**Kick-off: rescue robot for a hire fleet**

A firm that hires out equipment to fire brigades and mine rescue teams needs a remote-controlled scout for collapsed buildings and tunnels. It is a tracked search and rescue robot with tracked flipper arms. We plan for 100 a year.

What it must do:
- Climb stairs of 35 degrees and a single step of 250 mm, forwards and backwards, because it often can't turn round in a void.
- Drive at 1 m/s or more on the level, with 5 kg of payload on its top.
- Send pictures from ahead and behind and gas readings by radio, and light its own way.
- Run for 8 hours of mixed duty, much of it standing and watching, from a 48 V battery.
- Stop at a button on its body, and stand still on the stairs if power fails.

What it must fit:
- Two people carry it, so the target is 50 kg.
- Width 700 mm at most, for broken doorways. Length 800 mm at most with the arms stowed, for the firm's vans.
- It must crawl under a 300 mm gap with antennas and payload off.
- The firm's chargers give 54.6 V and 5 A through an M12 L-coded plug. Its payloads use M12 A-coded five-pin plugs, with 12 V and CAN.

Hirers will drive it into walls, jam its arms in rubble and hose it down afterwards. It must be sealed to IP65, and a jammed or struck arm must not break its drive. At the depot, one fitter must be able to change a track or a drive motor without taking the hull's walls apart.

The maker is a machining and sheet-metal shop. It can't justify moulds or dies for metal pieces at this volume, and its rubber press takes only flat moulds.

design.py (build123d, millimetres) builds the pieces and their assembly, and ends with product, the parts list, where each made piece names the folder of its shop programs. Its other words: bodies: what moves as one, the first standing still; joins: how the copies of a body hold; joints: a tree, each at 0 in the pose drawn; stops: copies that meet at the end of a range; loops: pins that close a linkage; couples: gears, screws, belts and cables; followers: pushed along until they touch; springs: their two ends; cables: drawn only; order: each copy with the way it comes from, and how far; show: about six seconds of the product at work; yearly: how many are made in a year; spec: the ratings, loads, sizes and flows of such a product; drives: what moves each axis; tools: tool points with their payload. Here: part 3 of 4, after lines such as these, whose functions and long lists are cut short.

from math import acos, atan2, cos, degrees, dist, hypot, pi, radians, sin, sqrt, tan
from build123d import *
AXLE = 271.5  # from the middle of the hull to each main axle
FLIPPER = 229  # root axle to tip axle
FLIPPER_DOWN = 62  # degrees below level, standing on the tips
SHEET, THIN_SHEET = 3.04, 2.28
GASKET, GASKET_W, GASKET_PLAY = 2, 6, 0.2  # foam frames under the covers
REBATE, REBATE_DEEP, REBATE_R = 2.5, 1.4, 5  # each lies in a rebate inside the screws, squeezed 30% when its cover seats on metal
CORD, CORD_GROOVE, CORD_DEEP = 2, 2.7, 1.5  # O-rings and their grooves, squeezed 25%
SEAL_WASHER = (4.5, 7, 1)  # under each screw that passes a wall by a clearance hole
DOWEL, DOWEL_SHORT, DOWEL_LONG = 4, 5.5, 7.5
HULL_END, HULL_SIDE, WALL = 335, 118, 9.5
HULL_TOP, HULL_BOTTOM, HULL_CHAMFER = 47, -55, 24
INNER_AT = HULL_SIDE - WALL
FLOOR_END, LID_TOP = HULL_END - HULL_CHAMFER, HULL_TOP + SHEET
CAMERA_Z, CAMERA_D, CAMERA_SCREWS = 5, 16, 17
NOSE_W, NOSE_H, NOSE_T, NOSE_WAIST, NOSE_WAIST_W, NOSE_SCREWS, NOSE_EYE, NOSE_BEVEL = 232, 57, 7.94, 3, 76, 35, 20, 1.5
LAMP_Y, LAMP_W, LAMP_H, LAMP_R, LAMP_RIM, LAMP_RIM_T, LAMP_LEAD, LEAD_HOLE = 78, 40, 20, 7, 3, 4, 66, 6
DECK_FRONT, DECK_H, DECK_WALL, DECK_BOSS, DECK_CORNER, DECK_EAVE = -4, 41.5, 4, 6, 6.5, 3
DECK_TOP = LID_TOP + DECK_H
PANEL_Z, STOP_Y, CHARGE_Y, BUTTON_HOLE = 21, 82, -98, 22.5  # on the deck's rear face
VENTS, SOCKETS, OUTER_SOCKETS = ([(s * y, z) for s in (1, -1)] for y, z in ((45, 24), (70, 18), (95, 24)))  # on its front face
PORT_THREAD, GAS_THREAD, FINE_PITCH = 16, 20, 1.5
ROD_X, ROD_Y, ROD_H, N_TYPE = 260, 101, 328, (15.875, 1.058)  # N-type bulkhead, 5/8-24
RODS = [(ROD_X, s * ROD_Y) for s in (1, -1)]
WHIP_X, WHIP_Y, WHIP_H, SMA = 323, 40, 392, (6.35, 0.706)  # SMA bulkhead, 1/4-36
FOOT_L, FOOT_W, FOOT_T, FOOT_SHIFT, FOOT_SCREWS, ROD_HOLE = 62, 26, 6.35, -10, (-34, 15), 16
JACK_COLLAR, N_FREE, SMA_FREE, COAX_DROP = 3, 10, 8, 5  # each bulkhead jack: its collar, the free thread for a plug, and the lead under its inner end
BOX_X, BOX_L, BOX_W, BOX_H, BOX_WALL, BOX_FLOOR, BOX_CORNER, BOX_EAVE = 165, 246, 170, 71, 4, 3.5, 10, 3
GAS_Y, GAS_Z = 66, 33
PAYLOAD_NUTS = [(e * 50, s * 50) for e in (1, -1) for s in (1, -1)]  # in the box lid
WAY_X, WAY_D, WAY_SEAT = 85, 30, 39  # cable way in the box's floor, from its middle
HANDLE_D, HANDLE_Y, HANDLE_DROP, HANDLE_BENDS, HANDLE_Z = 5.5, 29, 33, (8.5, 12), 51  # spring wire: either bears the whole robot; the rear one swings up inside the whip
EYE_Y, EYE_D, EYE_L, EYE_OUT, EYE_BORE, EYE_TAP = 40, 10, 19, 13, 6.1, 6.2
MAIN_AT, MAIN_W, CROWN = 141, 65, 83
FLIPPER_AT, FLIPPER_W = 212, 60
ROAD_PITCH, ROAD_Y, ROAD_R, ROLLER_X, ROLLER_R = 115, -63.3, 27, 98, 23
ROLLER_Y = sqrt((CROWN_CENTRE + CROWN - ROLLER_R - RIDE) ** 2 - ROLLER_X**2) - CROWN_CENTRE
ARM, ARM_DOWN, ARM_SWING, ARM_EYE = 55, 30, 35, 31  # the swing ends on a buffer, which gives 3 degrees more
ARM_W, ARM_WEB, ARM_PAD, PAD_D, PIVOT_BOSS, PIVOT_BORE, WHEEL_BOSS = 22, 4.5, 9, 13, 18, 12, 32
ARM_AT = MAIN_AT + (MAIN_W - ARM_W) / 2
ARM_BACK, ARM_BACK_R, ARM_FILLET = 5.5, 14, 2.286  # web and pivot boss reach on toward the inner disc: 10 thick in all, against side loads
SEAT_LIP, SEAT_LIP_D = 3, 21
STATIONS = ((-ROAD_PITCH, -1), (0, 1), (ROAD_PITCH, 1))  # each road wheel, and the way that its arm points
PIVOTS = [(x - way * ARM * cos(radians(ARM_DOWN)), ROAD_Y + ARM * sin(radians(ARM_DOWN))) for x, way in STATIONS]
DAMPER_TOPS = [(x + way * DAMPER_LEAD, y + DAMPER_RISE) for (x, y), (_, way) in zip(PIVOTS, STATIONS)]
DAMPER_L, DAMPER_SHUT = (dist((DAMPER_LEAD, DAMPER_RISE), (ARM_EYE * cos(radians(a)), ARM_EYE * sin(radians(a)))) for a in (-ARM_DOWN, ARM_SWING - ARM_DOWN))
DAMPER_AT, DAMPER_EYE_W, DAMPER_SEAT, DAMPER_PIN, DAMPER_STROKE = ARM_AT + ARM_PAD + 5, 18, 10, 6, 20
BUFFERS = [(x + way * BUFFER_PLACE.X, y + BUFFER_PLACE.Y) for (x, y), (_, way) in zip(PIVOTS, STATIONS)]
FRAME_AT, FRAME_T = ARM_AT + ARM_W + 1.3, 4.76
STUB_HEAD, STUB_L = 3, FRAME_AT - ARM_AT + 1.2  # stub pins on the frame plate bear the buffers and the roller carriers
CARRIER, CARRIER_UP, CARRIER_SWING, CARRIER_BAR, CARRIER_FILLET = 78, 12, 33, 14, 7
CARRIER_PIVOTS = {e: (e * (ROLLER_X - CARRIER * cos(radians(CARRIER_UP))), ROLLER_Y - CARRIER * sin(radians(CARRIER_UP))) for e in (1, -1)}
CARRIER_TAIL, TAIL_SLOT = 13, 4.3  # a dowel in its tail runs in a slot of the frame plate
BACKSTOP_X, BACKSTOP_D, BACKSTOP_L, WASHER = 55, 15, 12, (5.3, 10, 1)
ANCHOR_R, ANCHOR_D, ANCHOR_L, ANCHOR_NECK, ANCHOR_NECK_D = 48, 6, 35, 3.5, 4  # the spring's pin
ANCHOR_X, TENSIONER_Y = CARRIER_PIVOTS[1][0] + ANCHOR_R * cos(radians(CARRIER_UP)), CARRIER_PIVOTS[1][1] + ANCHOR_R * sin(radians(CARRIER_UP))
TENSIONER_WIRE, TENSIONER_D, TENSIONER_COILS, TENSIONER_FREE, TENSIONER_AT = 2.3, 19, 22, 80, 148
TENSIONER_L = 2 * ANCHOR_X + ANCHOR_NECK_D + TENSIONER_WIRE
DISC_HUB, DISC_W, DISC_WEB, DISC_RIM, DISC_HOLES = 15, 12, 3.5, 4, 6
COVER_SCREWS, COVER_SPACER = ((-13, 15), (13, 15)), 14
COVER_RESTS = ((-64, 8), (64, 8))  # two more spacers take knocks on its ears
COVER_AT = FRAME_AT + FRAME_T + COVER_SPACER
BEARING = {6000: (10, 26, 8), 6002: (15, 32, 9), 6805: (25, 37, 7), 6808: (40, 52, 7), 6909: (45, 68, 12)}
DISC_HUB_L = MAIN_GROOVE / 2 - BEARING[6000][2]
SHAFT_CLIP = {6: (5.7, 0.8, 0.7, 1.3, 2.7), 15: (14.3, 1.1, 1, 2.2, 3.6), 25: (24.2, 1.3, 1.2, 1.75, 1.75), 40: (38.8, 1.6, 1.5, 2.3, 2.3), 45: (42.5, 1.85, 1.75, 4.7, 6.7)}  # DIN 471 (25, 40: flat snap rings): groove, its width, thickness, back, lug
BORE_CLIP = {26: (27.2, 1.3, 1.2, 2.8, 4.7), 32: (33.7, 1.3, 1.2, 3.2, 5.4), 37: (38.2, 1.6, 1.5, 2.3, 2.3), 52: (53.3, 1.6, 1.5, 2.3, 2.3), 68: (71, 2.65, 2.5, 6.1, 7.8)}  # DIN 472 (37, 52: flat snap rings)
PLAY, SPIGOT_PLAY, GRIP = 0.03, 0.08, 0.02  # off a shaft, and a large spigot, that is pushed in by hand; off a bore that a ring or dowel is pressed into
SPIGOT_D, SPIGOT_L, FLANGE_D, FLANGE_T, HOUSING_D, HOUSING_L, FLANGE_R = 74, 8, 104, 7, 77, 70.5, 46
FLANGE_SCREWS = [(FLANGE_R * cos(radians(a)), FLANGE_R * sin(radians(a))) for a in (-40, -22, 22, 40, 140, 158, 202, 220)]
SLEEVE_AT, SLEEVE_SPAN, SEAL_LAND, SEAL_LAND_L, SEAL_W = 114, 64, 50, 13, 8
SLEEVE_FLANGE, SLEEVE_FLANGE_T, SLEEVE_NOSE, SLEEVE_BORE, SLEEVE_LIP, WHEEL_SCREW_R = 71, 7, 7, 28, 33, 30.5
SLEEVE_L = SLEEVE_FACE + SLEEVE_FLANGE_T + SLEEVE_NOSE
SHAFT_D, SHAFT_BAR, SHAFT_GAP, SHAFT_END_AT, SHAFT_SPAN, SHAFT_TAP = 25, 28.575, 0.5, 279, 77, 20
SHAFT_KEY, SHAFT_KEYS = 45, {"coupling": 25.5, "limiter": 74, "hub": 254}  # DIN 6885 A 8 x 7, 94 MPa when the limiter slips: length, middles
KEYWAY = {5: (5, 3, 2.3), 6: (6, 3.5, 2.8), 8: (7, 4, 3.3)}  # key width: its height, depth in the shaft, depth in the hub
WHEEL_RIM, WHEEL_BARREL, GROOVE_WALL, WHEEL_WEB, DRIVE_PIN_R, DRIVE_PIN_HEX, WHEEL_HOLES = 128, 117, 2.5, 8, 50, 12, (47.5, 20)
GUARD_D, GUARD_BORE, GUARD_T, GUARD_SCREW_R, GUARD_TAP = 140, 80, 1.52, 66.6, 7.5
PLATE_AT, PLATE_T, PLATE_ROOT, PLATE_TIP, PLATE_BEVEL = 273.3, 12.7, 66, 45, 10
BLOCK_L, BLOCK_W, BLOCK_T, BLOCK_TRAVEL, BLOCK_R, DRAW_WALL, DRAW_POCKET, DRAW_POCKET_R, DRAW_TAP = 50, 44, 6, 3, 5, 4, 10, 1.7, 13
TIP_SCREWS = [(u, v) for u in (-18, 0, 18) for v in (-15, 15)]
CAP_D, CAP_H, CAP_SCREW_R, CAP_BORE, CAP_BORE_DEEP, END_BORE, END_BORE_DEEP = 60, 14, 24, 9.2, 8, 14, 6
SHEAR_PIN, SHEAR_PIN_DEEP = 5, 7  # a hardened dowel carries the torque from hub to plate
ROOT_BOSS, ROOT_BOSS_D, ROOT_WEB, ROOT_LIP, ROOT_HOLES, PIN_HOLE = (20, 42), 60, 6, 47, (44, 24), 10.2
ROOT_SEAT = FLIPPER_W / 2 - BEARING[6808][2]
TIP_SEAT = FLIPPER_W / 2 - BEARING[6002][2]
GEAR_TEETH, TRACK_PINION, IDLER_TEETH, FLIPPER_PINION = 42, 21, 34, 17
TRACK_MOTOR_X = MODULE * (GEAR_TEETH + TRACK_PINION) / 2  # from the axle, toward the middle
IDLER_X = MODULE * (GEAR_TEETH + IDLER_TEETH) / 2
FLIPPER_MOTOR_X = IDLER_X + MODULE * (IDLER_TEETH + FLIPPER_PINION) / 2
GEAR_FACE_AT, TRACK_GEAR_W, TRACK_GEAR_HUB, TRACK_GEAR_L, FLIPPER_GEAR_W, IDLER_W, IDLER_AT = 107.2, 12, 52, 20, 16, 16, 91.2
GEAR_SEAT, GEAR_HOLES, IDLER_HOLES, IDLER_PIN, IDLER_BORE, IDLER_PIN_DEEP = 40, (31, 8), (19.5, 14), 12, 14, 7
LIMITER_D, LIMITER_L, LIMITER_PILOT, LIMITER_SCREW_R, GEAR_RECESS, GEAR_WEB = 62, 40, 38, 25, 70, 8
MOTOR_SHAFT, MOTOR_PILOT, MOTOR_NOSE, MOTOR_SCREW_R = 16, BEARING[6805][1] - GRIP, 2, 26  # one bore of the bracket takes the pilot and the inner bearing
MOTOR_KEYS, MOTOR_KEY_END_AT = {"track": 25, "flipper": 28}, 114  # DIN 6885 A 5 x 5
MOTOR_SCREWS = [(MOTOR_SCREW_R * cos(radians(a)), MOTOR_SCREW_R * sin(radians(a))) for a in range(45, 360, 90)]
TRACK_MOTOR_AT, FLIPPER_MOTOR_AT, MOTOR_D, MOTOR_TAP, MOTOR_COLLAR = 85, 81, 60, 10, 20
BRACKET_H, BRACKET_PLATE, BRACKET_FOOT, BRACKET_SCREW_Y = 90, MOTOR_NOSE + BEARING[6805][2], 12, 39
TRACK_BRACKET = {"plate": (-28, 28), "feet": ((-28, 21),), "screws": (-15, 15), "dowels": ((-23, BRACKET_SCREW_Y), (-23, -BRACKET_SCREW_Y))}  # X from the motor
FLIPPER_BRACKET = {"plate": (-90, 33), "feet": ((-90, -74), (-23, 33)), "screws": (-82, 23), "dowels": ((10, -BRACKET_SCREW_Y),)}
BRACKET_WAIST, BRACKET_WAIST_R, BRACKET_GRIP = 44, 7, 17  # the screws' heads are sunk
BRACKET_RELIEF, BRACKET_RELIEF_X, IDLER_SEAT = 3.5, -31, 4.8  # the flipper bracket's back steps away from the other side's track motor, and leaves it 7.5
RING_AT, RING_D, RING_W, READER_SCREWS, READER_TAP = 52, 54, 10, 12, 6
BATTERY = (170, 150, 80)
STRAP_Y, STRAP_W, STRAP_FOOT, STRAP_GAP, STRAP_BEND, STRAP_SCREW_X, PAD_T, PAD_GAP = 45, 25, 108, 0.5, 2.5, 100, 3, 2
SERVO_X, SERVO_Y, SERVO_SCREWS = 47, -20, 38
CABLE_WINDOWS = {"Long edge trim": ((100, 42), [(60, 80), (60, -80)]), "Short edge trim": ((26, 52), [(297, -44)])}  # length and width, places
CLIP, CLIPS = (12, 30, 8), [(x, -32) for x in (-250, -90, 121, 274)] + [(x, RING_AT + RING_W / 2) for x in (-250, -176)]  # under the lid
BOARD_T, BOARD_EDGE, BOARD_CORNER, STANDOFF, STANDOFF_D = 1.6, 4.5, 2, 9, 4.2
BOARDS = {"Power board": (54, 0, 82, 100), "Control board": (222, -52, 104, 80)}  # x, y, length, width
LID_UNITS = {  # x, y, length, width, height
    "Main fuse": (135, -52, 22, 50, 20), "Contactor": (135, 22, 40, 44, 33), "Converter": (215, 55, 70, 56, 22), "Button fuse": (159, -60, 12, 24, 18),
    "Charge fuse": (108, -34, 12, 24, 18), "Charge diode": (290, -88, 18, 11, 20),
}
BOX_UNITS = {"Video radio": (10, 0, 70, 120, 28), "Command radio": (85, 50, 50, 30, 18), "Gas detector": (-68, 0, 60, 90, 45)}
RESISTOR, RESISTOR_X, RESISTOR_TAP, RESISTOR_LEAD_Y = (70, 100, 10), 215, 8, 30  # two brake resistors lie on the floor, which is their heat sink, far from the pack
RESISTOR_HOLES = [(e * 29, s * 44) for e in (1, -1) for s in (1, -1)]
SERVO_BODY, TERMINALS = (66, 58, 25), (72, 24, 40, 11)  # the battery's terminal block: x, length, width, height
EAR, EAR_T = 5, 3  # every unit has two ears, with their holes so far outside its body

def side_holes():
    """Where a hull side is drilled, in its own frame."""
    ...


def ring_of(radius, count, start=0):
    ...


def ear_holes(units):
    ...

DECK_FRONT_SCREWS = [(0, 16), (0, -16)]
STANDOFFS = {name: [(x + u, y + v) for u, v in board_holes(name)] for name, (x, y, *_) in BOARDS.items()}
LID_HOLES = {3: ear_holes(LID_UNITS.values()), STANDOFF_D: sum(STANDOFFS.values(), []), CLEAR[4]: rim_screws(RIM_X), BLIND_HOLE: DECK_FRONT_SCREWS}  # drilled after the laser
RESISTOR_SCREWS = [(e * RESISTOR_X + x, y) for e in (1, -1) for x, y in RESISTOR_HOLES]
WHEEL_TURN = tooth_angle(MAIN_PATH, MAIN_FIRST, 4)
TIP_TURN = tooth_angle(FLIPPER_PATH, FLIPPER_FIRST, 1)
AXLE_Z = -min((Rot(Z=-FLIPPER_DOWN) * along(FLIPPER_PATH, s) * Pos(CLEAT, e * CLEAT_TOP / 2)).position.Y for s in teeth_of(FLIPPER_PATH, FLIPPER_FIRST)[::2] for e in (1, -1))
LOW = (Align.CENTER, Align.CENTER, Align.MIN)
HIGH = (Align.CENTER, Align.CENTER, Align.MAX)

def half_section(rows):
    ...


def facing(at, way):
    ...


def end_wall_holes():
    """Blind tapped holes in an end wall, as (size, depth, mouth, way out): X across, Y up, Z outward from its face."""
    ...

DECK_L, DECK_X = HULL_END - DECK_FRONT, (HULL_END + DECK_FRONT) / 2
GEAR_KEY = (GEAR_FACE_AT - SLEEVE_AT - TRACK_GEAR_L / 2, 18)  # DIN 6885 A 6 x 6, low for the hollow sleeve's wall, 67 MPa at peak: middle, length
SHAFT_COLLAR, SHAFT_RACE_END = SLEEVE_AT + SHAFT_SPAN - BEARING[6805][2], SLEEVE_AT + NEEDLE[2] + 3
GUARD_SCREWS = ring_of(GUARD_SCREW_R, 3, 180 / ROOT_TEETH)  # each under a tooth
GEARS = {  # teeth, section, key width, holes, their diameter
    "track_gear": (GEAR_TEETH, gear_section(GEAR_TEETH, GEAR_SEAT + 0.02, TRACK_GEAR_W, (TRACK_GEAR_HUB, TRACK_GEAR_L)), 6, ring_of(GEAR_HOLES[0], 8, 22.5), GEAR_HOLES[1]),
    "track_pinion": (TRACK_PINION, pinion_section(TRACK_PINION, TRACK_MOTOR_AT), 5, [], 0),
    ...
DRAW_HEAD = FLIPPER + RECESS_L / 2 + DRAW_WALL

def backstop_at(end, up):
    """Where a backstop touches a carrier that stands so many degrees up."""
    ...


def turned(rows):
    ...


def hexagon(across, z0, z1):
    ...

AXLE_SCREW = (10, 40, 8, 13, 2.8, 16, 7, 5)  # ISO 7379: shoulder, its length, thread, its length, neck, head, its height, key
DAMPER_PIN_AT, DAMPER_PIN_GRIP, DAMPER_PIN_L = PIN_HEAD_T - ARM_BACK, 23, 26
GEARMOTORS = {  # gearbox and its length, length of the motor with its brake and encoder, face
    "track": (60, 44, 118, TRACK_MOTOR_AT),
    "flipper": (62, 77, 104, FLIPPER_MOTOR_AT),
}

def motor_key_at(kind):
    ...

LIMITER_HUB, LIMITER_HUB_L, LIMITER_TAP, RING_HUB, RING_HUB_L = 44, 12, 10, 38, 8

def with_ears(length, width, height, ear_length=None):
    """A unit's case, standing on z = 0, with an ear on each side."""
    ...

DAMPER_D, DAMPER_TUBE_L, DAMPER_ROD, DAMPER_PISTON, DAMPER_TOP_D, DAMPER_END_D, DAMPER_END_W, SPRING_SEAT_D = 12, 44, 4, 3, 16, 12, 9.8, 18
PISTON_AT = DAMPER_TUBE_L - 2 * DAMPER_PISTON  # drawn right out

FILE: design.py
def make_damper_rod():
    return turned([(0, PISTON_AT), (DAMPER_D - 3.05, PISTON_AT), (DAMPER_D - 3.05, PISTON_AT + DAMPER_PISTON), (DAMPER_ROD, PISTON_AT + DAMPER_PISTON), (DAMPER_ROD, DAMPER_L - 4), (0, DAMPER_L - 4)])


def make_damper_end():
    """Z from its eye, away from the spring."""
    with BuildPart() as end:
        revolve(half_section([(0, 0), (8, 0), (8, 2 - DAMPER_SEAT), (SPRING_SEAT_D, 1 - DAMPER_SEAT), (SPRING_SEAT_D, -DAMPER_SEAT), (0, -DAMPER_SEAT)]), Axis.Z)
        Cylinder(DAMPER_END_D / 2, DAMPER_END_W, rotation=(0, 90, 0))
        Cylinder((DAMPER_PIN + PLAY) / 2, DAMPER_EYE_W, rotation=(0, 90, 0), mode=Mode.SUBTRACT)
        with Locations((0, 0, -DAMPER_SEAT)):
            Cylinder(DAMPER_ROD / 2, DAMPER_SEAT - 3.5, align=LOW, mode=Mode.SUBTRACT)
    return end.part


# ---------------------------------------------------------------- bought electrics
def make_battery():
    """Ribs on its top keep it under the straps"""
    x, *block = TERMINALS
    with BuildPart() as pack:
        Box(*BATTERY, align=LOW)
        fillet(pack.edges().filter_by(Axis.Z), 6)
        chamfer(pack.edges().group_by(Axis.Z)[-1], 2)
        with Locations(*((0, s * STRAP_Y + e * (STRAP_W / 2 + 1.8), BATTERY[2]) for s in (1, -1) for e in (1, -1))):
            Box(BATTERY[0] / 2, 3, PAD_GAP + THIN_SHEET, align=LOW)
        with Locations((x - 3, 0, BATTERY[2])):
            Box(*block, align=LOW)
    return pack.part


def make_brake_resistor():
    with BuildPart() as resistor:
        Box(*RESISTOR, align=LOW)
        chamfer(resistor.edges().group_by(Axis.Z)[-1], 1)
        with Locations(*RESISTOR_HOLES):
            Cylinder(2, RESISTOR_TAP, align=LOW, mode=Mode.SUBTRACT)
    return resistor.part


CAMERA_BODY, CAMERA_BARREL = (24, 2 * (CAMERA_SCREWS - EAR), 22), WALL + 1


def make_camera():
    """Its flange lies on z = 0, and it looks along -Z."""
    with BuildPart() as camera:
        add(with_ears(*CAMERA_BODY))
        revolve(half_section([(0, 0), (CAMERA_D - 0.1, 0), (CAMERA_D - 0.1, -CAMERA_BARREL, 0.8), (CAMERA_D - 5, -CAMERA_BARREL), (CAMERA_D - 7, 1.5 - CAMERA_BARREL), (0, 1 - CAMERA_BARREL)]), Axis.Z)
    return camera.part


LENS_D, LENS_X, LENS_DEEP = 13, 9, 2


def make_lamp():
    with BuildPart() as lamp:
        for rim, height in ((-0.1, NOSE_T - 0.5), (LAMP_RIM - 0.1, LAMP_RIM_T)):
            with BuildSketch():
                RectangleRounded(LAMP_W + 2 * rim, LAMP_H + 2 * rim, LAMP_R + rim)
            extrude(amount=height)
        with Locations((LENS_X, 0, NOSE_T - 0.5), (-LENS_X, 0, NOSE_T - 0.5)):
            Cylinder(LENS_D / 2, LENS_DEEP, align=HIGH, mode=Mode.SUBTRACT)
        with Locations((LAMP_LEAD - LAMP_Y, 0)):  # its potted lead
            Cylinder(LEAD_HOLE / 2 - 0.05, WALL, align=HIGH)
    return lamp.part


def make_lamp_lens():
    return turned([(0, 0), (LENS_D, 0), (LENS_D, 1.2), (LENS_D * 0.6, LENS_DEEP - 0.2), (0, LENS_DEEP)])


BUTTON_D, STOP_DEEP, STOP_COLLAR, STOP_TRAVEL, STOP_HEAD, POWER_DEEP, POWER_TRAVEL, POWER_CAP = 22, 42, 3, 4, (30, 11), 30, 3, 17  # the tracks meet a wall before the stop button trips
BUTTON_NUT = {"stop": (26, 5), "power": (25, 3)}  # across flats, height


def make_stop_button():
    return turned([(0, -STOP_DEEP), (BUTTON_D - 3, -STOP_DEEP, 1), (BUTTON_D - 3, -13), (BUTTON_D, -13), (BUTTON_D, 0), (28, 0), (28, STOP_COLLAR, 1), (18.1, STOP_COLLAR), (18.1, -8), (0, -8)])


def make_stop_head():
    (d, high), low = STOP_HEAD, STOP_COLLAR + STOP_TRAVEL
    with BuildPart() as head:
        revolve(half_section([(0, STOP_TRAVEL - 8), (18, STOP_TRAVEL - 8), (18, low), (d, low), (d, low + high), (0, low + high)]), Axis.Z)
        fillet(head.edges().group_by(Axis.Z)[-1], 5)
    return head.part


def make_power_button():
    return turned([(0, -POWER_DEEP), (BUTTON_D - 3, -POWER_DEEP, 1), (BUTTON_D - 3, -16), (BUTTON_D, -16), (BUTTON_D, 0), (25, 0), (25, 2.2, 1), (POWER_CAP + 0.1, 2.2), (POWER_CAP + 0.1, -9), (0, -9)])


def make_power_cap():
    return turned([(0, POWER_TRAVEL - 9), (POWER_CAP, POWER_TRAVEL - 9), (POWER_CAP, 2.2, 0.4), (0, 2.2)])


def make_button_nut(kind):
    across, high = BUTTON_NUT[kind]
    with BuildPart() as nut:
        add(hexagon(across, 0, high))
        Hole(BUTTON_D / 2)
    return nut.part


PORT_DEEP, PORT_FACE, VENT_DEEP, GAS_DEEP = 15, 4, 8, 16


def make_port():
    """M12 panel socket (IEC 61076-2), with an M16 x 1.5 thread."""
    return turned([(0, -PORT_DEEP), (PORT_THREAD, -PORT_DEEP, 0.8), (PORT_THREAD, 0), (20, 0), (20, PORT_FACE, 0.8), (12, PORT_FACE), (12, -5), (8.4, -5), (8.4, PORT_FACE - 1), (0, PORT_FACE - 1)])


def make_vent():
    """The membrane lies behind its face."""
    return turned([(0, -2), (9, -2), (9, -VENT_DEEP), (PORT_THREAD, -VENT_DEEP, 0.8), (PORT_THREAD, 0), (20, 0), (20, PORT_FACE, 0.8), (12, PORT_FACE), (12, 1), (0, 1)])


def make_port_cap(height):
    return turned([(9, -7), (12, -7), (12, 0), (18, 0, 0.5), (18, height, 1.5), (0, height), (0, 0), (9, 0)])


def make_gas_fitting():
    """M20 x 1.5 bulkhead with its filter head; the passage inside it is not drawn"""
    return turned([(0, -GAS_DEEP), (GAS_THREAD, -GAS_DEEP, 1), (GAS_THREAD, 0), (26, 0), (26, 5, 0.5), (21, 5), (21, 10), (26, 10, 0.5), (26, 28, 2), (0, 28)])


ROD_STUD, WHIP_STUD, SMA_GRIP = FOOT_T + DECK_WALL, DECK_WALL + SMA_FREE, 5


def make_rod_jack():
    """N jack outside, SMA jack inside; its collar lies on z = 0."""
    low, top = -ROD_STUD - SMA_FREE, JACK_COLLAR + N_FREE
    return turned([(0, low), (SMA[0], low, 0.4), (SMA[0], -ROD_STUD), (N_TYPE[0], -ROD_STUD, 0.8), (N_TYPE[0], 0), (21, 0), (21, JACK_COLLAR, 0.5), (N_TYPE[0], JACK_COLLAR), (N_TYPE[0], top, 0.8), (0, top)])


def make_whip_jack():
    top = JACK_COLLAR + SMA_FREE
    return turned([(0, -WHIP_STUD), (SMA[0], -WHIP_STUD, 0.4), (SMA[0], 0), (12, 0), (12, JACK_COLLAR, 0.5), (SMA[0], JACK_COLLAR), (SMA[0], top, 0.4), (0, top)])


def make_coax_plug():
    """The jack's end lies on z = 0."""
    with BuildPart() as angle:
        add(hexagon(8, -2, SMA_GRIP))
        Cylinder(SMA[0] / 2, SMA_GRIP, align=LOW, mode=Mode.SUBTRACT)
        with Locations((0, 0, -COAX_DROP)):
            Box(6, 6, 6)
    return angle.part


def make_rod_antenna():
    top = ROD_H - FOOT_T - JACK_COLLAR
    return turned([(0, N_FREE + 1), (N_TYPE[0], N_FREE + 1), (N_TYPE[0], 0), (21, 0, 0.5), (21, 14, 1), (18, 14), (18, 67), (14, 71), (14, top - 8), (17, top - 8, 0.5), (17, top, 1.5), (0, top)])


def make_whip_antenna():
    top = WHIP_H - JACK_COLLAR
    return turned([(0, SMA_FREE + 1), (SMA[0], SMA_FREE + 1), (SMA[0], 0), (11, 0, 0.5), (11, 11, 1), (8, 11), (8, 75), (2.5, 85), (2.5, top - 7), (4, top - 6), (4, top, 1), (0, top)])


# ---------------------------------------------------------------- where every copy goes, what it moves with, and how it comes in
AT, BODIES, JOINS, JOINTS, COUPLES, LOOPS, STOPS, SPRINGS, FOLLOWERS, DRIVES, ORDER = {}, {"hull": []}, [], [], [], [], [], [], [], [], []
HULL = Pos(Z=AXLE_Z)

SIDES = {"left": HULL * Rot(X=90), "right": HULL * Rot(Z=180) * Rot(X=90)}
ENDS = {("left", 1): "rear", ("left", -1): "front", ("right", 1): "front", ("right", -1): "rear"}
ACROSS, RAISE = [0, 1, 0], {"front": [0, 1, 0], "rear": [0, -1, 0]}
OVER = Rot(X=180)


def numbers(vector):
    return [round(v, 4) for v in vector]


class Bench:
    """A sub-assembly, laid out in its own frame. Its steps stand in the order in which they are done."""

    def __init__(self, name, frame, body="hull"):
        self.name, self.frame, self.body, self.steps, self.waiting = name, frame, body, [], []

    def point(self, *spot):
        return numbers((self.frame * Pos(*spot)).position)

    def way(self, move):
        return (self.frame * Pos(*move)).position - self.frame.position

    def lay(self, piece, place, body=None):
        AT.setdefault(piece, []).append(self.frame * place)
        BODIES.setdefault(body or self.body, []).append(f"{piece}-{len(AT[piece])}")
        return f"{piece}-{len(AT[piece])}"

    def step(self, copies, *moves, **words):
        """The moves lead from the place outward; a plain number is a move along Z."""
        moves = [self.way((0, 0, m) if isinstance(m, (int, float)) else m) for m in moves]
        if len(moves) == 1:
            words |= {"from": numbers(moves[0].normalized()), "travel": round(moves[0].length, 1)}
        self.steps.append({"put": copies} | words | ({"path": [numbers(m) for m in moves]} if len(moves) > 1 else {}))

    def put(self, piece, place, *moves, body=None, join=None, **words):
        copy = self.lay(piece, place, body)
        self.step([copy], *moves, **words)
        if join:
            JOINS.append([copy, *join])
        return copy

    def fasten(self, piece, places, travel, body=None, join=None):
        """Screws and pins that all go in down their own Z."""
        copies = [self.lay(piece, place, body) for place in places]
        self.step(copies, (places[0] * Pos(Z=travel)).position - places[0].position)
        JOINS.extend([copy, *join] for copy in copies if join)
        return copies

    def bearing(self, number, z, move, inner_body, outer_body, place=Location()):
        rings = [self.lay(f"Bearing {number} {ring} ring", place * Pos(Z=z), body) for ring, body in (("inner", inner_body), ("outer", outer_body))]
        self.step(rings, move)
        return rings

    def key(self, piece, place, d, width, middle, shaft, body=None):
        seat = place * Location(Plane((d / 2 - KEYWAY[width][1], 0, middle), x_dir=(0, 0, 1), z_dir=(1, 0, 0)))
        return self.fasten(piece, [seat], 20, body, (shaft, "press"))

    def take(self, other, *moves):
        ORDER.append({"group": other.name, "steps": other.steps})
        self.step(["@" + other.name], *moves)
        self.waiting += other.waiting

    def hinge(self, name, on, moves, spot, axis=ACROSS, **words):
        JOINTS.append({"name": name, "type": "hinge", "on": on, "moves": moves, "at": self.point(*spot), "axis": axis} | words)


def on_plane(points, z, turn=Location()):
    return [Pos(x, y, z) * turn for x, y in points]


def pressed(rings, shaft, housing):
    """Shoulders and circlips locate the rings; the shafts' seats are k5, drawn at the bore's own size"""
    JOINS.extend([ring, seat, "press"] for inner, outer in rings for ring, seat in ((inner, shaft), (outer, housing)))


def mirrored(end, angle):
    return angle if end > 0 else 180 - angle


def meshed(angle, teeth, line, other_teeth):
    """The turn of a gear that meshes with one at this angle, from which it lies in the direction of line."""
    return line + 180 + 180 / other_teeth - (angle - line) * teeth / other_teeth


def corner(side, end):
    """Housing, sleeve and half-shaft, with their bearings and seals: a cartridge that is built on the bench."""
    name, wheel, pair = f"{side} {ENDS[side, end]}", f"{side} {ENDS[side, end]} wheel", f"{ENDS[side, end]} flippers"
    frame, spin, swing = SIDES[side] * Pos(end * AXLE, 0), Rot(Z=mirrored(end, WHEEL_TURN)), Rot(Z=mirrored(end, -FLIPPER_DOWN))
    big, small = BEARING[6909][2], BEARING[6805][2]

    unit = Bench(f"{name} corner", frame)
    housing = unit.put("Corner housing", Pos(Z=HULL_SIDE))
    for z, move in ((SLEEVE_AT + big, -30), (SLEEVE_AT + SLEEVE_SPAN - big - BORE_CLIP[68][2], 35)):
        unit.put("Bore circlip 68", Pos(Z=z), move, join=(housing, "snap"))
    outer = unit.bearing(6909, SLEEVE_AT + SLEEVE_SPAN - big, 30, wheel, "hull")
    unit.put("Sleeve seal", Pos(Z=HULL_SIDE + HOUSING_L - 0.5 - SEAL_W), 15, join=(housing, "press"))
    tube = Bench(f"{name} sleeve", frame * Pos(Z=SLEEVE_AT) * spin, wheel)
    sleeve = tube.put("Drive sleeve" if end > 0 else "Idle sleeve", Location())
    tube.put("Seal ring", Pos(Z=SLEEVE_SPAN), -115, join=(sleeve, "glue"))  # retaining compound, which also seals it
    tube.put("Needle bearing", Location(), 100, join=(sleeve, "press"))
    unit.take(tube, 115)  # a tube through the housing's open end backs the outer bearing's inner ring
    inner = unit.bearing(6909, SLEEVE_AT, -50, wheel, "hull")  # pressed on both rings at once
    pressed([outer, inner], sleeve, housing)
    unit.put("Shaft circlip 45", Pos(Z=SLEEVE_AT - SHAFT_CLIP[45][2]) * spin, -35, body=wheel, join=(sleeve, "snap"))
    shaft = unit.put("Half shaft", swing, 215, body=pair)
    JOINS.append([unit.bearing(6805, SHAFT_COLLAR, 110, pair, wheel)[1], sleeve, "press"])
    unit.put("Shaft snap ring 25", Pos(Z=SHAFT_COLLAR + small) * swing, 95, body=pair, join=(shaft, "snap"))
    unit.put("Bore snap ring 37", Pos(Z=SHAFT_COLLAR + small) * spin, 95, body=wheel, join=(sleeve, "snap"))
    unit.put("Shaft seal", Pos(Z=SLEEVE_AT + SLEEVE_L - 0.5 - small), 90, body=wheel, join=(sleeve, "press"))
    return unit, {"shaft": shaft, "sleeve": sleeve, "wheel": wheel, "pair": pair, "spin": spin, "swing": swing, "place": Pos(end * AXLE, 0)}


def motor_unit(side, kind, x, angle, body):
    """A gearmotor on its bracket, with its pinion."""
    face, title, turn = GEARMOTORS[kind][3], kind.title(), Rot(Z=angle)
    unit = Bench(f"{side} {kind} motor", SIDES[side] * Pos(x, 0, face))
    case, shaft = unit.lay(f"{title} gearmotor", Location()), unit.lay(f"{title} gearmotor shaft", turn, body)
    unit.step([case, shaft])
    unit.key(f"Key 5x5x{MOTOR_KEYS[kind]}", turn, MOTOR_SHAFT, 5, motor_key_at(kind), shaft, body)
    unit.plate = bracket = unit.put(f"{title} bracket", Location(), 40)
    unit.fasten("Countersunk screw M5x16, thread lock", on_plane(MOTOR_SCREWS, BRACKET_PLATE), 50)
    JOINS.append([unit.bearing(6805, MOTOR_NOSE, 40, body, "hull")[1], bracket, "press"])
    return unit, case, shaft, unit.put(f"{title} pinion", Pos(Z=MOTOR_NOSE) * turn, 40, body=body)


def dowels(bench, points, plate):
    bench.fasten("Dowel 4x12", on_plane(points, INNER_AT + DOWEL_SHORT - 0.5, OVER), 20, join=(plate, "press"))


def hull_side(side):
    """A hull side with its two corners, one track drive, one flipper drive and two servo drives."""
    bench, holes, corners = Bench(f"{side} side", SIDES[side]), side_holes(), {}
    bench.plate = plate = bench.put("Hull side", Pos(Z=INNER_AT))
    dowels(bench, holes["dowel"], plate)
    for end in (1, -1):
        unit, corners[end] = corner(side, end)
        bench.put("Housing O-ring", Pos(end * AXLE, 0, HULL_SIDE - CORD_DEEP / 2), 10)
        bench.take(unit, 130)
        bench.fasten("Cap screw M5x16, thread lock", on_plane([(end * AXLE + x, y) for x, y in FLANGE_SCREWS], HULL_SIDE + FLANGE_T), 180)

    c, motor, x = corners[1], f"{side} track motor", AXLE - TRACK_MOTOR_X
    bench.key("Key 6x6x18", c["place"] * c["spin"], GEAR_SEAT, 6, SLEEVE_AT + GEAR_KEY[0], c["sleeve"], c["wheel"])
    gear = bench.put("Track gear", c["place"] * Pos(Z=GEAR_FACE_AT) * c["spin"] * OVER, -115, body=c["wheel"])
    bench.put("Shaft snap ring 40", c["place"] * Pos(Z=GEAR_FACE_AT - TRACK_GEAR_L - SHAFT_CLIP[40][2]) * c["spin"], -100, body=c["wheel"], join=(c["sleeve"], "snap"))
    bench.put("Encoder ring", c["place"] * Pos(Z=RING_AT) * c["swing"], -80, body=c["pair"])
    bench.fasten("Set screw M4x6, thread lock", [c["place"] * c["swing"] * facing((-SHAFT_D / 2 - 6, 0, RING_AT + RING_W + RING_HUB_L / 2), (-1, 0, 0))], 15, c["pair"])
    JOINS.append([bench.bearing(6805, INNER_AT, -120, motor, "hull", Pos(x, 0))[1], plate, "press"])
    unit, case, shaft, pinion = motor_unit(side, "track", x, meshed(WHEEL_TURN, GEAR_TEETH, 180, TRACK_PINION), motor)
    bench.take(unit, -120)
    bench.fasten("Cap screw M5x25, thread lock", on_plane([(x + u, s * BRACKET_SCREW_Y) for u in TRACK_BRACKET["screws"] for s in (1, -1)], INNER_AT - BRACKET_GRIP, OVER), 200)
    bench.hinge(f"{side} track", "hull", c["wheel"], (AXLE, 0, MAIN_AT))
    bench.hinge(f"{side} idle wheel", "hull", corners[-1]["wheel"], (-AXLE, 0, MAIN_AT))
    bench.hinge(motor, "hull", motor, (x, 0, TRACK_MOTOR_AT))
    COUPLES.append({"follows": motor, "drive": f"{side} track", "ratio": -GEAR_TEETH / TRACK_PINION, "between": [pinion, gear]})
    DRIVES.append({"joint": f"{side} track", "by": [case, shaft], "rated": 20, "peak": 40, "speed": 1000, "brake": True})

    c, end = corners[-1], ENDS[side, -1]
    motor, idler, x, seat = f"{end} flipper motor", f"{end} idler", FLIPPER_MOTOR_X - AXLE, GEAR_FACE_AT - FLIPPER_GEAR_W
    clutch = Bench(f"{end} limiter", SIDES[side] * c["place"] * Pos(Z=seat) * c["swing"], c["pair"])
    clutch.put("Torque limiter", Location())
    gear = clutch.put("Flipper gear", Location(), 20)
    clutch.fasten("Cap screw M6x16, 12.9, thread lock", on_plane(GEARS["flipper_gear"][3], GEAR_WEB), 35)
    bench.key("Key 8x7x45", c["place"] * c["swing"], SHAFT_D, 8, SHAFT_KEYS["limiter"], c["shaft"], c["pair"])
    bench.take(clutch, -115)
    bench.fasten("Set screw M6x6, thread lock", [c["place"] * c["swing"] * facing((-SHAFT_D / 2 - 6, 0, seat - LIMITER_L + LIMITER_HUB_L / 2), (-1, 0, 0))], 15, c["pair"])
    JOINS.append([bench.bearing(6805, INNER_AT, -120, motor, "hull", Pos(x, 0))[1], plate, "press"])
    angle = meshed(mirrored(-1, -FLIPPER_DOWN), GEAR_TEETH, 0, IDLER_TEETH)
    wheel = Bench(f"{end} idler gear", SIDES[side] * Pos(IDLER_X - AXLE, 0, IDLER_AT) * Rot(Z=angle), idler)
    between = wheel.put("Idler gear", Location())
    for place in (Pos(Z=IDLER_W), OVER):
        wheel.fasten("Idler bush", [place], 15, join=(between, "press"))
    unit, case, shaft, pinion = motor_unit(side, "flipper", x, meshed(angle, IDLER_TEETH, 0, FLIPPER_PINION), motor)
    unit.fasten("Idler pin", [Pos(IDLER_X - FLIPPER_MOTOR_X, 0, BRACKET_PLATE - IDLER_SEAT)], 45, join=(unit.plate, "press"))
    unit.take(wheel, 45)
    bench.take(unit, -120)
    bench.fasten("Cap screw M5x25, thread lock", on_plane([(x + u, s * BRACKET_SCREW_Y) for u in FLIPPER_BRACKET["screws"] for s in (1, -1)], INNER_AT - BRACKET_GRIP, OVER), 200)
    bench.hinge(c["pair"], "hull", c["pair"], (-AXLE, 0, 0), RAISE[end], range=[-180, 180])  # it turns without end; the range is one whole turn
    bench.hinge(idler, "hull", idler, (IDLER_X - AXLE, 0, IDLER_AT), RAISE[end])
    bench.hinge(motor, "hull", motor, (x, 0, FLIPPER_MOTOR_AT), RAISE[end])
    COUPLES.append({"follows": idler, "drive": c["pair"], "ratio": -GEAR_TEETH / IDLER_TEETH, "between": [between, gear]})
    COUPLES.append({"follows": motor, "drive": idler, "ratio": -IDLER_TEETH / FLIPPER_PINION, "between": [pinion, between]})
    # The servo drive limits the current to what the gearbox bears. The controller lets only one pair at a time pass the hull's side, where the tips would meet.
    DRIVES.append({"joint": c["pair"], "by": [case, shaft], "rated": 90, "peak": 130, "speed": 33, "brake": True})

    for e in (1, -1):
        bench.put("Servo drive", Pos(e * SERVO_X, SERVO_Y, INNER_AT) * OVER * Rot(Z=90), -200)
        c = corners[e]
        bench.key("Key 8x7x45", c["place"] * c["swing"], SHAFT_D, 8, SHAFT_KEYS["coupling"], c["shaft"], c["pair"])
    bench.fasten("Cap screw M3x8, nylon patch", on_plane(holes["M3"], INNER_AT - EAR_T, OVER), 40)
    return bench, corners


def end_wall_unit(nose):
    """An end wall with its camera and the flipper encoder's reader."""
    bench = Bench("nose" if nose else "tail", HULL * Rot(Z=180 * nose) * Location(Plane.YZ.offset(HULL_END)))
    bench.plate = bench.put("End wall", Location())
    bench.put("O-ring 16x2", Pos(0, CAMERA_Z, CORD_DEEP / 2 - WALL), -30)
    bench.put("Camera", Pos(0, CAMERA_Z, -WALL) * OVER * Rot(Z=90), -50)
    bench.put("Encoder reader", Pos(-RING_AT - RING_W / 2, 0, -WALL) * OVER, -40)
    bench.fasten("Cap screw M3x8, nylon patch", on_plane([at[:2] for m, _, at, _ in end_wall_holes() if m == 3], -WALL - EAR_T, OVER), 40)
    return bench


def twin_wheel(bench, disc, place, holder, holder_body, body, between=None):
    """Two bearings in an arm or carrier, and a disc on each side of them, clamped on a shoulder screw. The outer disc and the nut wait until the track is on."""
    wide = BEARING[6000][2]
    rings = [bench.bearing(6000, SEAT_LIP + k * wide, 30, body, holder_body, place) for k in range(2)]
    JOINS.extend([outer, holder, "press"] for _, outer in rings)
    bench.put("Bore circlip 26", place * Pos(Z=SEAT_LIP + 2 * wide), 15, body=holder_body, join=(holder, "snap"))
    if between:
        between()
    head = SEAT_LIP - DISC_HUB_L - DISC_WEB
    bench.put(disc, place * Pos(Z=SEAT_LIP) * OVER, -20, body=body)
    bench.put("Axle screw", place * Pos(Z=head + AXLE_SCREW[1]) * OVER, -70, body=body)
    bench.waiting += [(piece, bench.frame * place * Pos(Z=z), body) for piece, z in ((disc, SEAT_LIP + 2 * wide), ("Lock nut M8", 2 * (SEAT_LIP + wide) - head))]


def swing_unit(side, k):
    """A swing arm with its road wheel and its coil-over damper."""
    (x, y), (tx, ty), way, name = PIVOTS[k], DAMPER_TOPS[k], STATIONS[k][1], f"{side} {('front', 'middle', 'rear')[k if side == 'left' else 2 - k]}"
    arm, wheel, tube, rod = (f"{name} {part}" for part in ("arm", "road wheel", "damper", "damper rod"))
    frame = SIDES[side] * Pos(x, y, ARM_AT) * Rot(Z=mirrored(way, -ARM_DOWN))
    bench = Bench(f"{name} suspension", frame, arm)
    top, eye = Vector(tx, ty, DAMPER_AT), Vector(x + way * ARM_EYE * cos(radians(ARM_DOWN)), y - ARM_EYE * sin(radians(ARM_DOWN)), DAMPER_AT)
    strut = Bench(f"{name} strut", SIDES[side] * Location(Plane(top, x_dir=(0, 0, 1), z_dir=eye - top)), rod)
    parts = [strut.lay("Damper body", Location(), tube), strut.lay("Damper rod", Location())]
    strut.step(parts)
    spring = strut.put("Wheel spring", Pos(Z=DAMPER_SEAT), 70, body="hull")
    strut.put("Damper end", Pos(Z=DAMPER_L), 20)

    def hang_damper():
        pin = bench.put("Damper pin", Pos(ARM_EYE, 0, DAMPER_PIN_AT), -35, join=(lever_arm, "press"))
        bench.take(strut, 30)
        bench.put("Shaft circlip 6", Pos(ARM_EYE, 0, DAMPER_PIN_AT + DAMPER_PIN_GRIP) * Rot(Z=90), 10, join=(pin, "snap"))

    lever_arm = bench.put("Swing arm", Location())
    for place in (Pos(Z=ARM_W), Pos(Z=-ARM_BACK) * OVER):
        bench.fasten("Pivot bush", [place], 15, join=(lever_arm, "press"))
    twin_wheel(bench, "Road wheel disc", Pos(ARM, 0), lever_arm, arm, wheel, hang_damper)
    bench.hinge(arm, "hull", arm, (0, 0, ARM_W / 2), numbers(bench.way((0, 0, way))), range=[0, ARM_SWING])
    bench.hinge(wheel, arm, wheel, (ARM, 0, ARM_W / 2))
    strut.hinge(tube, "hull", tube, (0, 0, 0))
    JOINTS.append({"name": rod, "type": "slide", "on": tube, "moves": rod, "at": strut.point(0, 0, DAMPER_TUBE_L), "axis": numbers(strut.way((0, 0, -1))), "range": [0, round(DAMPER_L - DAMPER_SHUT, 2)]})
    LOOPS.append({"between": [rod, arm], "at": strut.point(0, 0, DAMPER_L), "axis": ACROSS})
    STOPS.append({"joint": arm, "at": 0, "between": parts[::-1]})
    bench.lever = lever_arm
    SPRINGS.append({"copy": spring, "from": [tube, strut.point(0, 0, DAMPER_SEAT)], "to": [rod, strut.point(0, 0, DAMPER_L - DAMPER_SEAT)]})
    return bench


def roller_frame(side, arms):
    """The frame plate with the arms' buffers, the two sprung upper rollers with their backstops, and the cover's spacers."""
    bench, hooks = Bench(f"{side} frame", SIDES[side]), {}
    plate = bench.put("Frame plate", Pos(Z=FRAME_AT))
    for arm, place in zip(arms, on_plane(BUFFERS, FRAME_AT - STUB_L)):
        stop = Bench(f"{arm.body} buffer", SIDES[side] * place)
        pin = stop.put("Stub pin", Location())
        STOPS.append({"joint": arm.body, "at": ARM_SWING, "between": [arm.lever, stop.put("Buffer", Location(), 30, join=(pin, "press"))]})
        bench.take(stop, -20)
    bench.fasten("Countersunk screw M5x16, thread lock", on_plane(BUFFERS, FRAME_AT + FRAME_T), 35)
    for e in CARRIER_PIVOTS:
        name, arm = (f"{side} {ENDS[side, e]} {part}" for part in ("roller", "tensioner"))
        unit = Bench(name, SIDES[side] * Pos(e * ROLLER_X, ROLLER_Y, ARM_AT) * Rot(Z=mirrored(e, 180 + CARRIER_UP)), arm)
        carrier = unit.put("Roller carrier", Location())
        for place in (Pos(Z=ARM_W), OVER):
            unit.fasten("Pivot bush", [Pos(CARRIER, 0) * place], 15, join=(carrier, "press"))
        unit.put("Anchor pin", Pos(CARRIER - ANCHOR_R, 0, TENSIONER_AT - ARM_AT), -35, join=(carrier, "press"))
        tail = unit.put("Dowel 4x12", Pos(CARRIER + CARRIER_TAIL, 0, ARM_W - DOWEL_LONG + 0.5), 20, join=(carrier, "press"))
        twin_wheel(unit, "Roller disc", Location(), carrier, arm, name)
        unit.put("Stub pin", Pos(CARRIER, 0, FRAME_AT - STUB_L - ARM_AT), -35, body="hull")
        unit.hinge(arm, "hull", arm, (CARRIER, 0, ARM_W / 2), numbers(unit.way((0, 0, e))), range=[0, CARRIER_SWING])
        unit.hinge(name, arm, name, (0, 0, ARM_W / 2))
        bench.take(unit, -40)
        bench.fasten("Cap screw M5x16, thread lock", on_plane([CARRIER_PIVOTS[e]], FRAME_AT + FRAME_T), 35)
        place = Pos(*backstop_at(e, CARRIER_UP), FRAME_AT)
        backstop = bench.put("Backstop", place * Pos(Z=-BACKSTOP_L), -50)
        bench.put("Washer M5", place * Pos(Z=FRAME_T), 35)
        bench.put("Cap screw M5x16, thread lock", place * Pos(Z=FRAME_T + WASHER[2]), 35)
        STOPS.extend([{"joint": arm, "at": 0, "between": [carrier, backstop]}, {"joint": arm, "at": CARRIER_SWING, "between": [tail, plate]}])
        hooks[e] = [arm, bench.point(e * TENSIONER_L / 2, TENSIONER_Y, TENSIONER_AT)]
    SPRINGS.append({"copy": bench.put("Tensioner spring", Pos(-TENSIONER_L / 2, TENSIONER_Y, TENSIONER_AT) * Location(Plane.YZ), -30), "from": hooks[-1], "to": hooks[1]})
    bench.fasten("Cover spacer", on_plane(COVER_SCREWS + COVER_RESTS, FRAME_AT + FRAME_T), 30)
    bench.fasten("Button screw M5x10, thread lock", on_plane(COVER_SCREWS + COVER_RESTS, FRAME_AT, OVER), 35)
    return bench


def looped(bench, kind, place):
    """An endless track is looped over its two wheels while they can still be brought together; "wound" is the nearest word"""
    band_of_cords = bench.put(f"{kind} track cords", place, in_place="wound")
    return bench.put(f"{kind} track", place, join=(band_of_cords, "overmould"), in_place="wound")


def main_wheel(side, end, c):
    bench = Bench(f"{side} {ENDS[side, end]} sprocket", SIDES[side] * c["place"] * Pos(Z=MAIN_AT) * c["spin"], c["wheel"])
    c["main wheel"] = bench.put("Main wheel", Location())
    bench.fasten("Drive pin", on_plane(ring_of(DRIVE_PIN_R, 3), MAIN_W), 20, join=(c["main wheel"], "glue"))  # screwed in with thread lock
    bench.put("Wheel guard", Pos(Z=-GUARD_T), -10)
    bench.fasten("Button screw M3x8, thread lock", on_plane(GUARD_SCREWS, -GUARD_T, OVER), 15)
    return bench


def flipper(side, end, c):
    """Plate, hub, root pulley, tip wheel and track, in a frame whose X points to the tip."""
    name, pair = f"{side} {ENDS[side, end]}", c["pair"]
    frame, wheel, tip, face = SIDES[side] * c["place"] * c["swing"], f"{name} root pulley", f"{name} tip wheel", PLATE_AT + PLATE_T
    bench, wide, first = Bench(f"{name} flipper", frame, pair), BEARING[6808][2], FLIPPER_AT + ROOT_SEAT
    pulley = bench.put("Root pulley", Pos(Z=FLIPPER_AT) * c["swing"].inverse() * c["spin"], body=wheel)
    rings = [bench.bearing(6808, first + k * wide, 45, pair, wheel) for k in range(2)]
    bench.put("Bore snap ring 52", Pos(Z=first + 2 * wide), 30, body=wheel, join=(pulley, "snap"))
    hub = bench.put("Flipper hub", Pos(Z=PLATE_AT), 50)
    bench.put("Shaft snap ring 40", Pos(Z=first - SHAFT_CLIP[40][2]), -30, join=(hub, "snap"))
    pressed(rings, hub, pulley)
    bench.fasten("Shear pin", [Pos(-CAP_SCREW_R, 0, PLATE_AT - SHEAR_PIN_DEEP + 0.5)], 20, join=(hub, "press"))
    bench.put("Flipper plate", Pos(Z=PLATE_AT), 20)
    bench.put("Hub cap", Pos(Z=face), 15)
    bench.fasten("Cap screw M5x25, thread lock", on_plane(ring_of(CAP_SCREW_R, 6, 30), face + CAP_H - CAP_BORE_DEEP), 40)

    unit, wide, first = Bench(f"{name} tip", frame * Pos(FLIPPER, 0), pair), BEARING[6002][2], FLIPPER_AT + TIP_SEAT
    idler = unit.put("Tip wheel", Pos(Z=FLIPPER_AT) * Rot(Z=end * TIP_TURN), body=tip)
    rings = [unit.bearing(6002, first + k * wide, -45, pair, tip) for k in (1, 0)]
    unit.put("Bore circlip 32", Pos(Z=first - BORE_CLIP[32][2]), -30, body=tip, join=(idler, "snap"))
    axle = unit.put("Tip axle", Pos(Z=PLATE_AT), 50)
    unit.put("Shaft circlip 15", Pos(Z=first - SHAFT_CLIP[15][2]), -30, join=(axle, "snap"))
    pressed(rings, axle, idler)
    bench.take(unit, -70)
    belt = looped(bench, "Flipper", Pos(Z=FLIPPER_AT + FLIPPER_W / 2) * (Location() if end > 0 else OVER))
    bench.put("Tension block", Pos(FLIPPER, 0, face - BLOCK_T), 15)
    bench.fasten("Countersunk screw M4x20, thread lock", on_plane([(FLIPPER + u, v) for u, v in TIP_SCREWS], face), 30)
    bench.fasten("Cap screw M3x16, nylon patch", [facing((DRAW_HEAD, 0, face - BLOCK_T / 2), (1, 0, 0))], 45)
    unit.hinge(tip, pair, tip, (0, 0, first + wide))
    bench.hinge(wheel, pair, wheel, (0, 0, FLIPPER_AT + FLIPPER_W / 2))
    pin = c["swing"].inverse() * c["spin"] * Pos(DRIVE_PIN_R, 0, FLIPPER_AT + ROOT_BOSS[0] + ROOT_WEB / 2)
    LOOPS.append({"between": [wheel, c["wheel"]], "at": bench.point(*pin.position), "axis": ACROSS})
    COUPLES.append({"follows": tip, "drive": wheel, "between": [idler, pulley], "belt": belt})
    return bench


def running_gear(side, corners, plate, steps):
    """All that hangs outside one hull side."""
    bench = Bench(side, SIDES[side])
    bench.steps = steps
    for piece, points in (("Pivot post", PIVOTS), ("Damper post", DAMPER_TOPS)):
        bench.fasten(piece, on_plane(points, HULL_SIDE), 20, join=(plate, "glue"))  # screwed in with thread lock, which seals the hole
    arms = [swing_unit(side, k) for k in range(len(STATIONS))]
    for arm in arms:
        bench.take(arm, 160)
    bench.take(roller_frame(side, arms), (0, 160, 0))
    bench.fasten("Cap screw M5x16, thread lock", on_plane(PIVOTS + DAMPER_TOPS, FRAME_AT + FRAME_T), 35)
    loop = Bench(f"{side} track with its wheels", SIDES[side])  # the lugs can't cross a rim, so both wheels are laid in the loose track and go onto their pilots with it
    for end, c in corners.items():
        loop.take(main_wheel(side, end, c), 160)
    belt = looped(loop, "Main", Pos(Z=MAIN_AT + MAIN_W / 2))
    bench.take(loop, 160)
    for piece, place, body in bench.waiting:
        bench.put(piece, bench.frame.inverse() * place, 30, body=body)
    for e in CARRIER_PIVOTS:  # each roller rises until the track is taut
        roller = next(copy for copy in BODIES[f"{side} {ENDS[side, e]} roller"] if copy.startswith("Roller disc"))
        FOLLOWERS.append({"joint": f"{side} {ENDS[side, e]} tensioner", "between": [roller, belt], "toward": 1})
    for c in corners.values():
        bench.fasten("Cap screw M5x16, thread lock", [c["place"] * c["spin"] * p for p in on_plane(ring_of(WHEEL_SCREW_R, 6), MAIN_AT + MAIN_W)], 100, c["wheel"])
    COUPLES.append({"follows": f"{side} idle wheel", "drive": f"{side} track", "between": [corners[-1]["main wheel"], corners[1]["main wheel"]], "belt": belt})
    bench.put("Side cover", Pos(Z=COVER_AT), 100)
    bench.fasten("Button screw M5x10, thread lock", on_plane(COVER_SCREWS, COVER_AT + SHEET), 35)
    for end, c in corners.items():
        bench.key("Key 8x7x45", c["place"] * c["swing"], SHAFT_D, 8, SHAFT_KEYS["hub"], c["shaft"], c["pair"])
        bench.take(flipper(side, end, c), 100)
        bench.fasten("Cap screw M8x30, thread lock", [c["place"] * Pos(Z=PLATE_AT + PLATE_T + END_BORE_DEEP)], 45, c["pair"])


def sealed(bench, screw, places, travel):
    """Screws whose clearance holes lead into a sealed room have a bonded seal under the head."""
    bench.fasten("Seal washer M4", places, travel)
    bench.fasten(screw, [place * Pos(Z=SEAL_WASHER[2]) for place in places], travel)


def stick_gasket(bench, piece, place, move, walls):
    frame = bench.put(piece, place, move)
    JOINS.extend([frame, wall, "glue"] for wall in walls)


def units_on(bench, units, z):
    for name, (x, y, *_) in units.items():
        bench.put(name, Pos(x, y, z), 90)
    bench.fasten("Cap screw M3x6, nylon patch", on_plane(ear_holes(units.values()), z + EAR_T), 90)


def floor_unit():
    """The floor with the brake resistors, which lie in heat-sink paste on bare metal"""
    bench = Bench("floor", HULL * Pos(Z=HULL_BOTTOM))
    bench.plate = bench.put("Floor", Pos(Z=-SHEET))
    bench.fasten("Brake resistor", [Pos(e * RESISTOR_X, 0) for e in (1, -1)], 20)
    sealed(bench, "Button screw M4x10, nylon patch", on_plane(RESISTOR_SCREWS, -SHEET, OVER), 20)
    return bench


def lid_unit():
    """The lid with the boards and the power parts that stand on it"""
    bench = Bench("lid", HULL)
    lid = bench.put("Lid", Pos(Z=HULL_TOP))
    bench.fasten("Blind nut M4", on_plane(DECK_FRONT_SCREWS, HULL_TOP, OVER), 10, join=(lid, "press"))  # set in sealant: these holes lie outside the deck's gasket
    bench.fasten("Standoff", on_plane(LID_HOLES[STANDOFF_D], HULL_TOP), -20, join=(lid, "press"))
    for piece, (_, places) in CABLE_WINDOWS.items():
        for place in on_plane(places, HULL_TOP + SHEET / 2):
            bench.put(piece, place, in_place="wound")  # cut from the roll and pushed on along the edge
    bench.fasten("Cable clip", on_plane(CLIPS, HULL_TOP), -15, join=(lid, "glue"))
    for name, (x, y, *_) in BOARDS.items():
        bench.put(name, Pos(x, y, HULL_TOP + STANDOFF), 20)
        bench.fasten("Cap screw M3x6, nylon patch", on_plane(STANDOFFS[name], HULL_TOP + STANDOFF + BOARD_T), 15)
    units_on(bench, LID_UNITS, LID_TOP)
    return bench


def deck_unit():
    """The raised deck with its buttons and sockets."""
    bench = Bench("deck", HULL * Pos(Z=LID_TOP))
    deck = bench.put("Deck", Location())
    for kind, y, moving, travel in (("stop", STOP_Y, "Stop button head", STOP_TRAVEL), ("power", 0, "Power button cap", POWER_TRAVEL)):
        place, name = facing((HULL_END, y, PANEL_Z), (1, 0, 0)), f"{kind} button"
        pair = [bench.lay(name.capitalize(), place), bench.lay(moving, place, name)]
        bench.step(pair, (60, 0, 0))
        bench.put(f"{name.capitalize()} nut", Location(Plane((HULL_END - DECK_WALL, y, PANEL_Z), x_dir=(0, 1, 0), z_dir=(-1, 0, 0))), (-45, 0, 0), (0, 0, -45))
        JOINTS.append({"name": name, "type": "slide", "on": "hull", "moves": name, "at": bench.point(HULL_END, y, PANEL_Z), "axis": [-1, 0, 0], "range": [0, travel], "holds_by": pair})
    bench.fasten("Charging socket", [facing((HULL_END, CHARGE_Y, PANEL_Z), (1, 0, 0))], 25)
    bench.fasten("Payload socket", [facing((DECK_FRONT, y, z), (-1, 0, 0)) for y, z in SOCKETS + OUTER_SOCKETS], 25)
    bench.fasten("Vent", [facing((DECK_FRONT, y, z), (-1, 0, 0)) for y, z in VENTS], 25)
    bench.fasten("Socket cap", [facing((DECK_FRONT - PORT_FACE, y, z), (-1, 0, 0)) for y, z in OUTER_SOCKETS], 15)
    bench.fasten("Flat socket cap", [facing((DECK_FRONT - PORT_FACE, y, z), (-1, 0, 0)) for y, z in SOCKETS], 15)
    bench.fasten("Charging cap", [facing((HULL_END + PORT_FACE, CHARGE_Y, PANEL_Z), (1, 0, 0))], 15)
    bench.fasten("O-ring 16x2", on_plane(RODS, DECK_H - CORD_DEEP / 2), 20)
    bench.fasten("Antenna foot", on_plane(RODS, DECK_H), 20)
    bench.fasten("Cap screw M4x12, thread lock", on_plane([(x + u, y) for x, y in RODS for u in FOOT_SCREWS], DECK_H + FOOT_T), 20)
    bench.fasten("Rod jack", on_plane(RODS, DECK_H + FOOT_T), 30)
    bench.fasten("Whip jack", [Pos(WHIP_X, WHIP_Y, DECK_H)], 30)
    bench.fasten("Coax plug", on_plane([*RODS, (WHIP_X, WHIP_Y)], DECK_H - WHIP_STUD), -45)
    stick_gasket(bench, "Deck gasket", Pos(DECK_X, 0, REBATE_DEEP - GASKET), -10, [deck])
    return bench

def box_unit():
    """The deck box with its handles, radios and gas detector."""
    bench = Bench("box", HULL * Pos(BOX_X, 0, DECK_TOP))
    box = bench.put("Deck box", Location())
    bench.put("Grommet", Pos(WAY_X, 0, BOX_FLOOR), 80, join=(box, "snap"))
    for e, end in ((1, "rear"), (-1, "front")):
        name = f"{end} handle"
        grip = Bench(name, bench.frame * Location(Plane((e * BOX_L / 2, 0, HANDLE_Z), x_dir=(0, e, 0), z_dir=(e, 0, 0))))
        grip.put("Handle", Pos(Z=EYE_OUT), body=name)
        for s in (1, -1):
            grip.put("Handle eye", Pos(s * EYE_Y, 0), (s * 15, 0, 0), 30)
        grip.hinge(name, "hull", name, (0, 0, EYE_OUT), slack=True)
        bench.take(grip, (e * 30, 0, 0))
        sealed(bench, "Cap screw M4x10, thread lock", [facing((e * (BOX_L / 2 - BOX_WALL), s * EYE_Y, HANDLE_Z), (-e, 0, 0)) for s in (1, -1)], 20)
    units_on(bench, BOX_UNITS, BOX_FLOOR)
    for e in (-1, 1):  # inlet and outlet
        bench.fasten("Gas fitting", [facing((e * BOX_L / 2, e * GAS_Y, GAS_Z), (e, 0, 0))], 30)
    stick_gasket(bench, "Box gasket", Pos(Z=BOX_H - REBATE_DEEP), 10, [box])
    return bench


def box_lid_unit():
    """The box lid with the nuts that hold a payload."""
    bench = Bench("box lid", HULL * Pos(BOX_X, 0, DECK_TOP + BOX_H))
    lid = bench.put("Box lid", Location())
    bench.fasten("Blind nut M4", on_plane(PAYLOAD_NUTS, 0, OVER), 10, join=(lid, "press"))  # set in sealant
    return bench
